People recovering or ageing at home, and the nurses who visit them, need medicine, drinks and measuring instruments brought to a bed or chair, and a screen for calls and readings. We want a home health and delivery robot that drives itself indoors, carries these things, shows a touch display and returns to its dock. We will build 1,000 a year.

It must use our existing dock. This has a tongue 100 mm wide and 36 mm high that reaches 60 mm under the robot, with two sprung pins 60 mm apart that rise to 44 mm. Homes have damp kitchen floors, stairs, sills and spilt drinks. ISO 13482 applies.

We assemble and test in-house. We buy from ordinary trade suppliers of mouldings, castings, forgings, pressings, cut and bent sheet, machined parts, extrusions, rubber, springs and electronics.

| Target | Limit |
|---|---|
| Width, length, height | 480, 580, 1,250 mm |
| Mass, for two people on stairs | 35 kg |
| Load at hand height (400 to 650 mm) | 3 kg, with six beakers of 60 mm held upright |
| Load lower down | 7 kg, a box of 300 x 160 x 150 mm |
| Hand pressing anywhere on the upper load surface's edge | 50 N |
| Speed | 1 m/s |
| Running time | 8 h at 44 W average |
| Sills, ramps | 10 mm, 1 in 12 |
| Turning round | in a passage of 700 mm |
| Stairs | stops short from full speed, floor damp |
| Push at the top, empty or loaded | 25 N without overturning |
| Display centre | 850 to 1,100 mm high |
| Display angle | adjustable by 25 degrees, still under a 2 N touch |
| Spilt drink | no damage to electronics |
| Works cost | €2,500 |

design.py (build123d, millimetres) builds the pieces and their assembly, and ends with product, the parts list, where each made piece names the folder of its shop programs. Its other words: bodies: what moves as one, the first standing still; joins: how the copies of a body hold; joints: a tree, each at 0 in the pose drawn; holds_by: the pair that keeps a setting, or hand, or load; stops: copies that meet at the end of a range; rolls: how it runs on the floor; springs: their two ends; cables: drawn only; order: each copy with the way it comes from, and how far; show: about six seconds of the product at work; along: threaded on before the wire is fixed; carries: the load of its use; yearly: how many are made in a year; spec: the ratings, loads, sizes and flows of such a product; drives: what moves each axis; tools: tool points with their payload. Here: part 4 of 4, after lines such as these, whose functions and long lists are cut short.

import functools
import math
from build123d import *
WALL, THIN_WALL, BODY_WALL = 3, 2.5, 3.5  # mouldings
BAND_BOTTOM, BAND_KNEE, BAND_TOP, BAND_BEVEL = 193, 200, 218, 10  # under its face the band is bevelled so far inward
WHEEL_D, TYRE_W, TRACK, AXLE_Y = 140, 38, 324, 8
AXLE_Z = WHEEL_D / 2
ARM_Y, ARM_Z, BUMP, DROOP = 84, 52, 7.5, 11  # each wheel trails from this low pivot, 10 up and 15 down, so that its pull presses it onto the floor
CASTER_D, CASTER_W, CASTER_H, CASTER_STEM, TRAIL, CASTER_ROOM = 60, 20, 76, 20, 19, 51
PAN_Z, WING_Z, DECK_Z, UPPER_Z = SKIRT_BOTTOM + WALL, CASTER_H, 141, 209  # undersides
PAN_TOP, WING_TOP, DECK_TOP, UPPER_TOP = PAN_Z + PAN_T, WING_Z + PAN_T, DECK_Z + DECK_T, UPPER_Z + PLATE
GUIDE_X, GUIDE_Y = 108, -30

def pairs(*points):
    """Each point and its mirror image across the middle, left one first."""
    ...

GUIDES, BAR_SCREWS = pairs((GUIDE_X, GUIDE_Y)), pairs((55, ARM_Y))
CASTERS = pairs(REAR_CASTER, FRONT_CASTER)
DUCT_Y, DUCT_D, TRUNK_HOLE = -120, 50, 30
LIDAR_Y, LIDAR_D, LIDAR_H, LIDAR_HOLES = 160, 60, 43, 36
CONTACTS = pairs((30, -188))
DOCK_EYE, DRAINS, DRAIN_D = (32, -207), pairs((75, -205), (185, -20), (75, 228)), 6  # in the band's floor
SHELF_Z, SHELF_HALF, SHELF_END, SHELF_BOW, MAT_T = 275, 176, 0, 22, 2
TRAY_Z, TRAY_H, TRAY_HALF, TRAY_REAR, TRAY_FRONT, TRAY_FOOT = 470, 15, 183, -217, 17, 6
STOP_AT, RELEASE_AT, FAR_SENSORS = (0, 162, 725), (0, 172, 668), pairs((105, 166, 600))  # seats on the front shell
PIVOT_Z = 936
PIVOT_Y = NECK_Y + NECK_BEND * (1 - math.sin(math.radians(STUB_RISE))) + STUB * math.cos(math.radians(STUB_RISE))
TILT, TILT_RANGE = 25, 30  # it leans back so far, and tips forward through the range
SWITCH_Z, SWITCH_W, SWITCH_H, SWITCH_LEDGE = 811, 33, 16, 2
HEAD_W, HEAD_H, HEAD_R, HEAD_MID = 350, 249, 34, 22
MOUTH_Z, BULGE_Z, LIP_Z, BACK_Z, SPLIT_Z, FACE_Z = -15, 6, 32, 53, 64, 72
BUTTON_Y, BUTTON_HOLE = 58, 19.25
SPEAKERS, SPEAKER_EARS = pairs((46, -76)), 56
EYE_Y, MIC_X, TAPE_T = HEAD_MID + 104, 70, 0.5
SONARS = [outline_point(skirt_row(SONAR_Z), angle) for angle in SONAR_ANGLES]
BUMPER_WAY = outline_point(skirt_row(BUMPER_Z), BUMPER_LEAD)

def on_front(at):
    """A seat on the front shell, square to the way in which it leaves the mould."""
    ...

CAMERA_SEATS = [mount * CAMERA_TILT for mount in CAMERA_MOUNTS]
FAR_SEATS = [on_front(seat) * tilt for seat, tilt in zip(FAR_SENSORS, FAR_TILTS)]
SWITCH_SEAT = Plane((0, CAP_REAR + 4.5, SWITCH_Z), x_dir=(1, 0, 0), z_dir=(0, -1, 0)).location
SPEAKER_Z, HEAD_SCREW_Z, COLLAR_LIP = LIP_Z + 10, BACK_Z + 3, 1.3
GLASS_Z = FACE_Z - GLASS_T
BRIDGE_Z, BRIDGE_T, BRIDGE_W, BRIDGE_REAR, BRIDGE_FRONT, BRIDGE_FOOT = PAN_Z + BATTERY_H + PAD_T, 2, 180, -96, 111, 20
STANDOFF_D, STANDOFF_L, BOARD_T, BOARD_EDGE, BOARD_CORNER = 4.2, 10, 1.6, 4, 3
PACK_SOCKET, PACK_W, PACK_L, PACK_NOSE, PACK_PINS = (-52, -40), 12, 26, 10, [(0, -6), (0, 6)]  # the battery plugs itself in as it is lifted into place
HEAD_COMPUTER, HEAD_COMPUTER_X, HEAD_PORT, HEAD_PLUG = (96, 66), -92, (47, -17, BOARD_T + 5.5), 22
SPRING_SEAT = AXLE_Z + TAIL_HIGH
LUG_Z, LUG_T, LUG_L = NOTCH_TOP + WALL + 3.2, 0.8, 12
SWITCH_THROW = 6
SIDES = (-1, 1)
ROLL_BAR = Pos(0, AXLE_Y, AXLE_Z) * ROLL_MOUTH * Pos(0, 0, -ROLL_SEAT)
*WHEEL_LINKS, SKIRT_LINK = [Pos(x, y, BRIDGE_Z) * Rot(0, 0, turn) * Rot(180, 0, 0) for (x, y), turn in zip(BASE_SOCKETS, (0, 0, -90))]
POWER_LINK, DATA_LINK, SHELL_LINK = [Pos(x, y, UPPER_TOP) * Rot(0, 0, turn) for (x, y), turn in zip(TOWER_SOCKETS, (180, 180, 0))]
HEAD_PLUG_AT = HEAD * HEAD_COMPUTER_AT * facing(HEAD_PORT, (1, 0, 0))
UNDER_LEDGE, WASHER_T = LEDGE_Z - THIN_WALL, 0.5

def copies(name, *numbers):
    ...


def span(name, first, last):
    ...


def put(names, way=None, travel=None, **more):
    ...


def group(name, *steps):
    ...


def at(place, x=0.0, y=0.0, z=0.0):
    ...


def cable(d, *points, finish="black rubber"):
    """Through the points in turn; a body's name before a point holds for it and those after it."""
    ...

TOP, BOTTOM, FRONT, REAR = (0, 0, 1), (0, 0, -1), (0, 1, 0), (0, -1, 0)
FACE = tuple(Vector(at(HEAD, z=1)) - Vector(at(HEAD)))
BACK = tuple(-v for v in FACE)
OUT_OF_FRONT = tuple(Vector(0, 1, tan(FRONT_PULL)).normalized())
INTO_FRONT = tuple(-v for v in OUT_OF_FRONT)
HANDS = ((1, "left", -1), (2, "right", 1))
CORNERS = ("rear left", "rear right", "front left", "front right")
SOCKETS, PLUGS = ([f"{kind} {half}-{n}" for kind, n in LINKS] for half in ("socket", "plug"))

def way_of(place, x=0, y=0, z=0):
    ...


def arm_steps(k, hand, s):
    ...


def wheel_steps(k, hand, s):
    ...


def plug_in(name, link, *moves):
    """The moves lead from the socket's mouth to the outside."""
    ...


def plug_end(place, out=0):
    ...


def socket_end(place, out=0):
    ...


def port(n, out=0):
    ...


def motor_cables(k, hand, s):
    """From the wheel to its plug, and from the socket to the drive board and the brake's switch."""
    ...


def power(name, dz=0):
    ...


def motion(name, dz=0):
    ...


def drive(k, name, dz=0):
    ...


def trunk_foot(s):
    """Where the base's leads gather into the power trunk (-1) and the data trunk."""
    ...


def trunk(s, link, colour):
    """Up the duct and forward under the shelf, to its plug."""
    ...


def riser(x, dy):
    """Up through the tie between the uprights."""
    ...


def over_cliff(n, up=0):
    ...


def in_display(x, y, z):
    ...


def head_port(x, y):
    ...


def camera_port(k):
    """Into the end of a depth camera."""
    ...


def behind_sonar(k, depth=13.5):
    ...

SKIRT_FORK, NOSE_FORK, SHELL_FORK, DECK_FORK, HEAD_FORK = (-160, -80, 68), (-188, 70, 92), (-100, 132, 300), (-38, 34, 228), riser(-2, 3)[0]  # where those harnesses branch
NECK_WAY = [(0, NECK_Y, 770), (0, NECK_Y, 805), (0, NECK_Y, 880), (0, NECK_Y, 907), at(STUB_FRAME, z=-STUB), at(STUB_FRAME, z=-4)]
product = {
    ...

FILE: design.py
    "joints": [
        # On a flat floor the casters carry the frame and the tyres stand at 0; a wheel drops only into a dip.
        *({"name": f"{hand} suspension", "type": "hinge", "on": "frame", "moves": f"{hand} carrier", "at": [s * GUIDE_X, ARM_Y, ARM_Z], "axis": [-1, 0, 0], "range": [-DROOP, BUMP]} for _, hand, s in HANDS),
        *({"name": f"{hand} drive", "type": "hinge", "on": f"{hand} carrier", "moves": f"{hand} wheel", "at": [s * TRACK / 2, AXLE_Y, AXLE_Z], "axis": [-1, 0, 0]} for _, hand, s in HANDS),
        *({"name": f"{corner} swivel", "type": "hinge", "on": "frame", "moves": f"{corner} fork", "at": [x, y, CASTER_H - 6], "axis": TOP} for corner, (x, y) in zip(CORNERS, CASTERS)),
        *({"name": f"{corner} caster", "type": "hinge", "on": f"{corner} fork", "moves": f"{corner} roller", "at": [x, y - TRAIL, CASTER_D / 2], "axis": [-1, 0, 0]} for corner, (x, y) in zip(CORNERS, CASTERS)),
        # Set by hand; at the forward stop the head's lip stands 7.5 over the cap.
        {"name": "head tilt", "type": "hinge", "on": "frame", "moves": "head", "at": [0, PIVOT_Y, PIVOT_Z], "axis": [1, 0, 0], "range": [-TILT_RANGE, 0], "holds_by": ["Friction washer-1", "Hinge yoke-1"]},
        {"name": "power switch", "type": "slide", "on": "frame", "moves": "slider", "at": at(SWITCH_SEAT, z=-5), "axis": [1, 0, 0], "range": [0, SWITCH_THROW], "holds_by": ["Power switch slider-1", "Power switch-1"]},
    ],
    "stops": [
        *({"joint": f"{hand} suspension", "at": BUMP, "between": [f"Wheel carrier-{k}", f"Bump buffer-{k}"]} for k, hand, _ in HANDS),
        *({"joint": f"{hand} suspension", "at": -DROOP, "between": [f"Wheel carrier-{k}", f"Rebound buffer-{k}"]} for k, hand, _ in HANDS),
        *({"joint": "head tilt", "at": end, "between": ["Hinge yoke-1", "Tilt stop pin-1"]} for end in (-TILT_RANGE, 0)),
        *({"joint": "power switch", "at": end, "between": ["Power switch slider-1", "Power switch-1"]} for end in (0, SWITCH_THROW)),
    ],
    "springs": [
        *({"copy": f"Suspension spring-{n}", "from": ["frame", [x, y, DECK_Z]], "to": [f"{'left' if x < 0 else 'right'} carrier", [x, y, SPRING_SEAT]]} for n, (x, y) in enumerate(GUIDES, 1)),
        {"copy": "Anti-roll bar-1", "from": ["left carrier", at(ROLL_BAR, -GUIDE_X)], "to": ["right carrier", at(ROLL_BAR, GUIDE_X)]},
    ],
    "drives": [{"joint": f"{hand} drive", "by": [f"Motor stator-{k}", f"Motor rotor-{k}"], "rated": 3, "peak": 8, "speed": 820, "brake": True} for k, hand, _ in HANDS],
    "rolls": {"along": FRONT, "wheels": [*([f"{hand} drive", f"Tyre-{k}"] for k, hand, _ in HANDS), *([f"{corner} caster", f"Caster wheel-{k}"] for k, corner in enumerate(CORNERS, 1))]},
    "tools": [{"on": "Tray-1", "at": [0, -100, TRAY_Z + WALL], "payload_kg": 3}, {"on": "Mat-1", "at": [0, -95, SHELF_Z + MAT_T], "payload_kg": 7}],
    "carries": [{"on": ["Tray-1"], "newtons": 30}, {"on": ["Mat-1"], "newtons": 70}],
    # Rails, all from the power board:
    #   25.2 V (29.4 V when full), 20 A fuse: from the battery, through its socket; the dock's contacts feed it through a diode, so they are dead until docked.
    #   25.2 V motor rail, 16 A at peak: through two 30 A relays in series to both drive boards. Each coil hangs on its own closed contact of the stop button, the first also on the power switch,
    #     and on a transistor of the motion board, which closes them again only after a reset on the display. The first relay charges the rail through 47 ohm, then the second closes.
    #     Both words come from pins that float in a reset, and resistors on both boards hold them low, so a blank or hung controller closes no relay.
    #     The motion board reads both stop contacts, the volts behind each relay (so that a welded one is found at the next start) and the dock's volts.
    #   25.2 V brakes, 1.3 A at peak: through the stop button's second contact and a transistor. Without power they hold 6.4 N m, against 2.4 on a ramp of 1 in 12 with the full load;
    #     in a stop the tyres' grip sets the force, 74 N on a dry floor and 43 N on a damp one.
    #     The release button lifts them while it is held, with the robot on or off, so that it can be pushed; a bleed resistor takes what its diode leaks.
    #   12 V, 3 A: navigation computer with its fan, and head computer with display. The power switch enables it.
    #   5 V, 3 A: motion board, and through it the sensors on its RS485 bus. The power switch enables it.
    # Each motor (at peak 9 A in its windings, 8 A from the rail) and its Hall and encoder board hang on one drive board, by one cable through the axle: three cores of 0.75 mm2 and seven thin ones.
    # A drive board makes its own 12, 5 and 3.3 V from the motor rail, and hangs on the motion board's CAN bus; the motion board's 3.3 V serial line hangs on the navigation computer's USB, through a converter in its plug.
    # On the RS485 bus: six cliff and four ultrasonic sensors in the skirt, two far cliff sensors in the front shell, the dock's receiver, and the battery's gauge with current and temperature.
    # The safety edge's closed contacts hang on an input of the motion board; a touch or a broken lead opens them, and the robot stops.
    # Lidar and both depth cameras hang on the navigation computer's USB; display, camera, microphones, speakers, button and antennas on the head computer.
    # Wheels, skirt, battery, tower, front shell and head each come off at a plug that fits no other socket. Leads join a trunk where they are drawn to end; their clips, and the plugs on the boards' sockets, are left out
    "cables": [
        cable(6, (PACK_SOCKET[0], PACK_SOCKET[1] - PACK_L / 2, 117), (-53, -80, 117.5), (-62, -108, 122), (-72, -130, 122), power("battery", 16), power("battery", 10), finish="red rubber"),
        cable(2.5, (*PACK_SOCKET, BRIDGE_Z + 12), (-52, -40, 130), (-43, -42, 138), motion("battery", 2), motion("battery")),
        cable(4, power("left", 5), (35, -122, 112), (-10, -104, 122), (-56, -88, 130), (-72, -50, 136), (-66, -12, 138), drive(1, "supply", 5), finish="red rubber"),
        cable(4, power("right", 5), (61, -121, 112), (76, -100, 127), (84, -60, 136), (76, 10, 137), (68, 44, 141), (62, 70, 142), drive(2, "supply", 5), finish="red rubber"),
        cable(3, power("logic"), (77, -153, 110), (66, -112, 130), (57, -86, 137), motion("logic")),
        cable(4, power("signals"), (16, -179, 108), (20, -150, 120), (22, -108, 130), (16, -84, 138), motion("signals")),
        cable(3, motion("left"), (-8, -10, 138), (-12, 30, 140), (-20, 72, 138), drive(1, "bus")),
        cable(3, motion("right"), (39, -18, 137), (28, 0, 137), drive(2, "bus")),
        *(c for hand in HANDS for c in motor_cables(*hand)),
        # Skirt
        cable(3.5, socket_end(SKIRT_LINK), (70, -80, 105), (97, -88, 104), (100, -110, 106), (60, -160, 118), (-44, -174, 119), power("charge", 14), power("charge", 4)),
        cable(3, socket_end(SKIRT_LINK), (70, -78, 105), (96, -78, 108), (96, -84, 120), (60, -92, 128), (4, -86, 137), motion("skirt")),
        cable(5, plug_end(SKIRT_LINK), (-70, -80, 105), (-115, -80, 96), SKIRT_FORK),
        *(cable(2.5, (x, y - LUG_L, LUG_Z + 2), (x, y - LUG_L - 4, LUG_Z + 3), (x - 14, -209, 60), (-90, -203, 72), (-150, -174, 76), (-178, -130, 76), SKIRT_FORK, finish=colour)
          for (x, y), colour in zip(CONTACTS, ("red rubber", "black rubber"))),
        cable(2.5, SKIRT_FORK, (-174, -94, 68), over_cliff(2, 8), over_cliff(2)),
        *(cable(2.5, over_cliff(n + 2), over_cliff(n + 2, 8), (s * 172, -146, 70), (s * 140, -181, 70), over_cliff(n, 8), over_cliff(n)) for n, s in enumerate(SIDES)),
        cable(2.5, over_cliff(0), over_cliff(0, 6), (-78, -198, 65), (0, -204, 69), (78, -198, 65), over_cliff(1, 6), over_cliff(1)),
        cable(2.5, SKIRT_FORK, (-188, -68, 84), (-194, 0, 100), NOSE_FORK, (-164, 130, 72), over_cliff(4, 8), over_cliff(4)),
        cable(2.5, NOSE_FORK, (-179, 88, 85), at(BUMPER_WAY.location, z=-9), at(BUMPER_WAY.location, z=1)),
        *(cable(2.5, over_cliff(n), over_cliff(n, 20), (s * 143, 146, 92), behind_sonar(k, 21), behind_sonar(k)) for n, k, s in ((4, 0, -1), (5, 3, 1))),
        *(cable(2.5, behind_sonar(k), behind_sonar(k, 20), (Vector(behind_sonar(k, 22)) + behind_sonar(k + 1, 22)) / 2 + (0, 0, 12), behind_sonar(k + 1, 20), behind_sonar(k + 1)) for k in range(3)),
        # From the base to the tower
        *(cable(3, power(name), power(name, 12), (power(name)[0] / 2, -152, 117), (-5, DUCT_Y - 6, 123), trunk_foot(-1)) for name in ("stop", "buttons", "computers")),
        cable(3.5, (0, LIDAR_Y, DECK_TOP), (0, LIDAR_Y, 139), (0, 148, 128), (0, 100, 134), (0, 0, 140), (4, -70, 139), (5, -96, 124), (4, DUCT_Y + 6, 122), trunk_foot(1)),
        cable(3, motion("computer"), (62, -48, 138), (36, -80, 136), (16, -100, 122), (6, DUCT_Y + 4, 122), trunk_foot(1)),
        cable(3, motion("tower"), (-21, -76, 137), (-12, -96, 126), (0, DUCT_Y + 6, 122), trunk_foot(1)),
        trunk(-1, POWER_LINK, "red"), trunk(1, DATA_LINK, "blue"),
        # Tower
        cable(3.5, socket_end(POWER_LINK), (-20, 46, 219), port(0, 14), port(0)),
        *(cable(3.5, socket_end(DATA_LINK), (16, 44, 219), port(n, 14), port(n)) for n in (4, 5)),
        cable(2, (*DOCK_EYE, BAND_BOTTOM + 14), (32, -206, 215), (36, -192, 220), (42, -100, 219), (42, 10, 218), (36, 34, 217), (20, 36, 217), socket_end(DATA_LINK)),
        cable(3, socket_end(POWER_LINK), (-20, 38, 220), DECK_FORK), cable(2.5, socket_end(DATA_LINK), (9, 38, 221), (-14, 42, 228), DECK_FORK),
        cable(4, DECK_FORK, (-58, 22, 228), (-96, 24, 222), socket_end(SHELL_LINK, 14), socket_end(SHELL_LINK)),
        cable(3, socket_end(POWER_LINK), (-10, 40, 220), (2, 52, 244), *riser(7, 0), (7, 56, 700), (6, 84, 765), (3, 92, 788), (3, 92, 804), (10, 91, 813), (28, 84, 816), (46, 60, 813), (44, 20, SWITCH_Z), (12, 16, SWITCH_Z), at(SWITCH_SEAT, 4, 0, -15)),
        cable(4, port(2), (-7, 70, 228), (-2, 61, 250), *riser(0, -6), (6, 64, 490), (52, 116, 560), *camera_port(0)),
        cable(4, port(3), (9, 68, 229), (12, 66, 254), (0, 96, 310), (-52, 164, 345), *camera_port(1)),
        # Front shell
        cable(5, plug_end(SHELL_LINK), (-110, 114, 221), (-106, 128, 250), SHELL_FORK),
        cable(4, SHELL_FORK, (-90, 128, 380), (-76, 122, 520), (-56, 112, 620), (-22, 100, 700), at(on_front(STOP_AT), z=-54), at(on_front(STOP_AT), z=-38)),
        cable(2.5, SHELL_FORK, (-89, 131, 380), (-75, 125, 520), (-55, 115, 620), (-30, 118, 655), at(on_front(RELEASE_AT), z=-32), at(on_front(RELEASE_AT), z=-19)),
        cable(2.5, SHELL_FORK, (-96, 128, 380), (-92, 116, 560), (-94, 120, 612), at(FAR_SEATS[0], z=-30), at(FAR_SEATS[0], z=-16)),
        cable(2.5, at(FAR_SEATS[0], z=-16), at(FAR_SEATS[0], z=-25), (-80, 138, 630), (80, 138, 630), at(FAR_SEATS[1], z=-25), at(FAR_SEATS[1], z=-16)),
        # Head
        cable(3, socket_end(POWER_LINK), (-12, 42, 222), (-5, 51, 246), HEAD_FORK), cable(3.5, port(1), (-19, 70, 228), (-10, 56, 250), HEAD_FORK),
        cable(6, *riser(-2, 3), *NECK_WAY, "head", in_display(0, 0, 18), in_display(0, 0, 28), in_display(-5.5, 2, 41.5), at(HEAD_PLUG_AT, z=HEAD_PLUG + 4), at(HEAD_PLUG_AT, z=HEAD_PLUG)),
        cable(1, "head", head_port(-40, 0), in_display(-135, 22, 52), in_display(-116, 22, 60), in_display(-80, 22, GLASS_Z - 6), finish="orange plastic"),
        cable(2, "head", head_port(24, 28), in_display(-60, 62, 50), in_display(-20, 90, 60), in_display(-4, EYE_Y - 8, 62), in_display(0, EYE_Y, UNDER_LEDGE - BOARD_T)),
        *(cable(1.5, "head", head_port(10 + 6 * s, 28), in_display(-76 + 6 * s, 66, 52), in_display(x * 0.8, 96, 60), in_display(x, EYE_Y - 8, 62), in_display(x, EYE_Y, UNDER_LEDGE - BOARD_T)) for s, (x, _) in zip(SIDES, pairs((MIC_X, 0)))),
        *(cable(1.2, "head", head_port(-20 + 6 * s, 28), in_display(-106 + 6 * s, 66, 52), in_display(-82 + 22 * s, 92, 59.5), in_display(s * 90 - 8, 102, 59), in_display(s * 95, HEAD_MID + 91, BACK_Z + THIN_WALL + 1.2)) for s in SIDES),
        *(cable(2, "head", head_port(20 + 5 * s, -28), in_display(-66 + 5 * s, -22, 50), in_display(x * 0.8, -52, 55), in_display(x, y + 2, SPEAKER_Z + 9.5)) for s, (x, y) in zip(SIDES, SPEAKERS)),
        cable(2, "head", head_port(34, 26), in_display(-36, 54, 50), in_display(-6, BUTTON_Y, 46), in_display(0, BUTTON_Y, 37), in_display(0, BUTTON_Y, BULGE_Z + 19)),
    ],
    "order": [
        put("Chassis pan-1"), put(span("Board standoff", 1, 4), BOTTOM, 15), put("Board support-1", TOP, 10),
        put(span("Chassis pillar", 1, 4), TOP, 10), put(span("Rear foot", 1, 2), BOTTOM, 20), put(span("Pillar screw", 1, 2), BOTTOM, 15),
        put("Pivot bar-1", TOP, 35), put(span("Bar screw, thread lock", 1, 2), BOTTOM, 15), *(step for hand in HANDS for step in arm_steps(*hand)),
        put(span("Guide screw, thread lock", 1, 2), BOTTOM, 15), put(span("Suspension spring", 1, 2), TOP, 75),
        put("Anti-roll bar-1", way_of(ROLL_BAR, z=1), 25), *(put(f"Set screw, thread lock-{k}", (s, 0, 0), 12) for k, _, s in HANDS),
        *(put([f"Caster stem-{n}", f"Caster fork-{n}", f"Caster wheel-{n}"], BOTTOM, 50) for n in range(1, 5)), put(span("Caster nut", 1, 4), TOP, 20),
        group("bridge", put("Battery bridge-1"), put(span("Board standoff", 5, 16), BOTTOM, 55), put(["Battery pad-1", "Battery socket-1", *SOCKETS[:3]], BOTTOM, 55)),
        put("@bridge", TOP, 80), put(span("Bridge screw", 1, 4), TOP, 15),
        put(["Power board-1", "Drive board-1", "Drive board-2", "Motion board-1"], TOP, 70), put(span("Board screw", 1, 16), TOP, 15),
        group("deck", put("Base deck-1"), put(span("Slot post", 1, 6), TOP, 10), put(span("Post screw", 1, 6), BOTTOM, 15),
              put("Lidar-1", TOP, 10), put(span("Lidar screw", 1, 4), BOTTOM, 12), put("Deck grommet-1", TOP, 10)),
        put("@deck", TOP, 20), put(span("Pillar screw", 3, 6) + span("Guide screw, thread lock", 3, 4), TOP, 15),
        group("skirt", put("Skirt-1"), put(span("Charging contact", 1, 2) + span("Cliff sensor", 1, 6), BOTTOM, 25), put(span("Contact nut", 1, 2), TOP, 15),
              put(span("Contact lug", 1, 2), TOP, 15), put(span("Contact nut", 3, 4), TOP, 15), put("Safety edge-1", FRONT, 190)),
        put("@skirt", BOTTOM, 170), put(span("Skirt washer", 1, 4), BOTTOM, 5), put(span("Skirt screw", 1, 4), BOTTOM, 12),
        *(put(f"Ultrasonic sensor-{n}", tuple(place.z_dir), 25) for n, place in enumerate(SONARS, 1)),
        plug_in("Skirt plug-1", SKIRT_LINK, (0, 45, 0), (0, 0, -90)), *(step for hand in HANDS for step in wheel_steps(*hand)), *(plug_in(f"Wheel plug-{k}", WHEEL_LINKS[k - 1], (-40 * s, 0, 0), (0, 0, -90)) for k, _, s in HANDS),
        put("Base cover-1", TOP, 70), put(span("Cover washer", 1, 4), TOP, 20), put(span("Cover screw", 1, 4), TOP, 20),
        group("tower", put("Upper deck-1"), put("Trunk grommet-1", TOP, 10), put(span("Upright", 1, 2) + span("Shelf post", 1, 4), TOP, 10),
              put(span("Upright screw", 1, 4) + span("Shelf post screw", 1, 4), BOTTOM, 20), put("Band-1", BOTTOM, 35), put(span("Band screw", 1, 4), TOP, 15), put("Dock receiver-1", BOTTOM, 20),
              put(["Navigation computer-1", "Computer fan-1"], TOP, 20), put(span("Computer screw", 1, 4), TOP, 40), put(SOCKETS[3:], TOP, 15), put(["Supply plug-1", *span("Computer plug", 1, 4), "Serial converter plug-1"], REAR, 12)),
        put("@tower", TOP, 20), put(span("Post screw", 7, 12), TOP, 15), plug_in("Power trunk plug-1", POWER_LINK, (0, 0, 70)), plug_in("Data trunk plug-1", DATA_LINK, (0, 0, 70)),
        put(copies("Slot nut", 1, 2, 5, 6), TOP, 510), put(copies("Slot nut", 3, 4, 7, 8), TOP, 370),
        put("Crossbar-1", REAR, 10), put(span("Crossbar screw", 1, 4), REAR, 15), put("Trunk tie-1", FRONT, 12),
        put(span("Lower shell standoff", 1, 2) + span("Upper shell standoff", 1, 2), FRONT, 10),
        put("Top plate-1", TOP, 10), put(span("Upright screw", 5, 8), TOP, 20), put(span("Top grommet", 1, 2), TOP, 12),
        *(group(f"camera {n}", put(f"Camera bracket-{n}"), put(f"Depth camera-{n}", way_of(seat, z=1), 10), put(span("Depth camera screw", 2 * n - 1, 2 * n), way_of(seat, z=-1), 10))
          for n, seat in enumerate(CAMERA_SEATS, 1)),
        group("front", put("Front shell-1"), put(span("Camera window", 1, 2), OUT_OF_FRONT, 30), *(put(f"@camera {n}", INTO_FRONT, 180) for n in (1, 2)), put(span("Camera screw", 1, 4), INTO_FRONT, 20),
              *(put(f"Far cliff sensor-{n}", way_of(seat, z=1), 45) for n, seat in enumerate(FAR_SEATS, 1)),
              put(["Emergency stop button-1", "Brake release button-1"], OUT_OF_FRONT, 50), put(["Stop button nut-1", "Release button nut-1"], INTO_FRONT, 110)),
        put("@front", FRONT, 310), put(span("Shell screw", 1, 4), FRONT, 25), plug_in("Shell plug-1", SHELL_LINK, (0, 0, 70), (0, -340, 0)),
        group("cap", put("Top cap-1"), put("Cap seal-1", BOTTOM, 10)),
        put("@cap", TOP, 40), put(span("Cap screw", 1, 2), BOTTOM, 18), put(["Power switch-1", "Power switch slider-1"], REAR, 20),
        put("Neck-1", TOP, 40), put(span("Neck screw", 1, 4), BOTTOM, 20),
        *(step for k, hand, s in HANDS for step in (
            group(f"{hand} hinge", put(f"Pivot screw-{k}"), *(put(f"{name}-{k}", (-s, 0, 0), 20) for name in ("Disc spring", "Hinge yoke", "Friction washer"))),
            put(f"Tilt stop pin-{k}", (s, 0, 0), 20), put(f"@{hand} hinge", (s, 0, 0), 30))),
        group("carrier", put("Head carrier-1"), put(span("Board standoff", 17, 20), BACK, 15), put(["Carrier grommet-1", "Yoke grommet-1"], FACE, 10), put("Head computer-1", FACE, 10), put(span("Board screw", 17, 20), FACE, 20)),
        group("head back", put("Head shell-1"), put("Collar-1", BACK, 10), put("Display button-1", BACK, 25), put("Display button nut-1", FACE, 60),
              put(span("Speaker", 1, 2) + span("Antenna", 1, 2), FACE, 35), put(span("Speaker screw", 1, 4), FACE, 30), put("@carrier", FACE, 40), put(span("Carrier screw", 1, 8), FACE, 40)),
        put("@head back", FACE, 55), put(span("Yoke washer", 1, 4), FACE, 40), put(span("Yoke screw, thread lock", 1, 4), FACE, 40), put("Head plug-1", way_of(HEAD_PLUG_AT, z=1), 8),
        group("display", put("Bezel-1"), put("Glass tape-1", FACE, 5), put(["Touch glass-1", "Display panel-1"], FACE, 12), put(["Head camera-1", *span("Microphone", 1, 2)], BACK, 15)),
        put("@display", FACE, 12), put(span("Head screw", 1, 4), BACK, 15),
        put("Rear shell-1", REAR, 320), put(span("Shelf screw", 1, 4), TOP, 20), put(span("Cap and shell screw", 1, 2), TOP, 50), put("Mat-1", TOP, 60),
        put(span("Bracket sleeve", 1, 4), REAR, 15), put(span("Tray bracket", 1, 2), REAR, 15), put(span("Bracket screw", 1, 4), REAR, 15),
        group("tray", put("Tray-1"), put(span("Tray insert", 1, 4), BOTTOM, 10), put(span("Rack post", 1, 4), TOP, 15), put(span("Rack screw", 1, 4), BOTTOM, 15), put("Cup rack-1", TOP, 15)),
        put("@tray", TOP, 15), put(span("Tray screw", 1, 4), BOTTOM, 15),
        group("pack", put("Battery hatch-1"), put("Battery-1", TOP, 10), put(span("Battery screw", 1, 4), BOTTOM, 15)),
        put("@pack", BOTTOM, 80), put(span("Hatch screw, thread lock", 1, 4), BOTTOM, 10),
    ],
    "show": [
        {"move": {"roll": 450}, "seconds": 1.6},
        {"move": {"left drive": -180, "right drive": 180, **{f"{corner} swivel": turn for corner, turn in zip(CORNERS, (-138, -42, 119, 61))}}, "seconds": 1.2},
        {"move": {"head tilt": -TILT_RANGE}, "seconds": 1},
        {"move": {"head tilt": 0, "left drive": 0, "right drive": 0, **{f"{corner} swivel": 0 for corner in CORNERS}}, "seconds": 1.2},
        {"move": {"roll": 0}, "seconds": 1.4},
    ],
    "spec": {"size": [420, 510, 1100], "grams": 30000, "volts": 25.2, "watts": 44, "run_hours": 8},
}
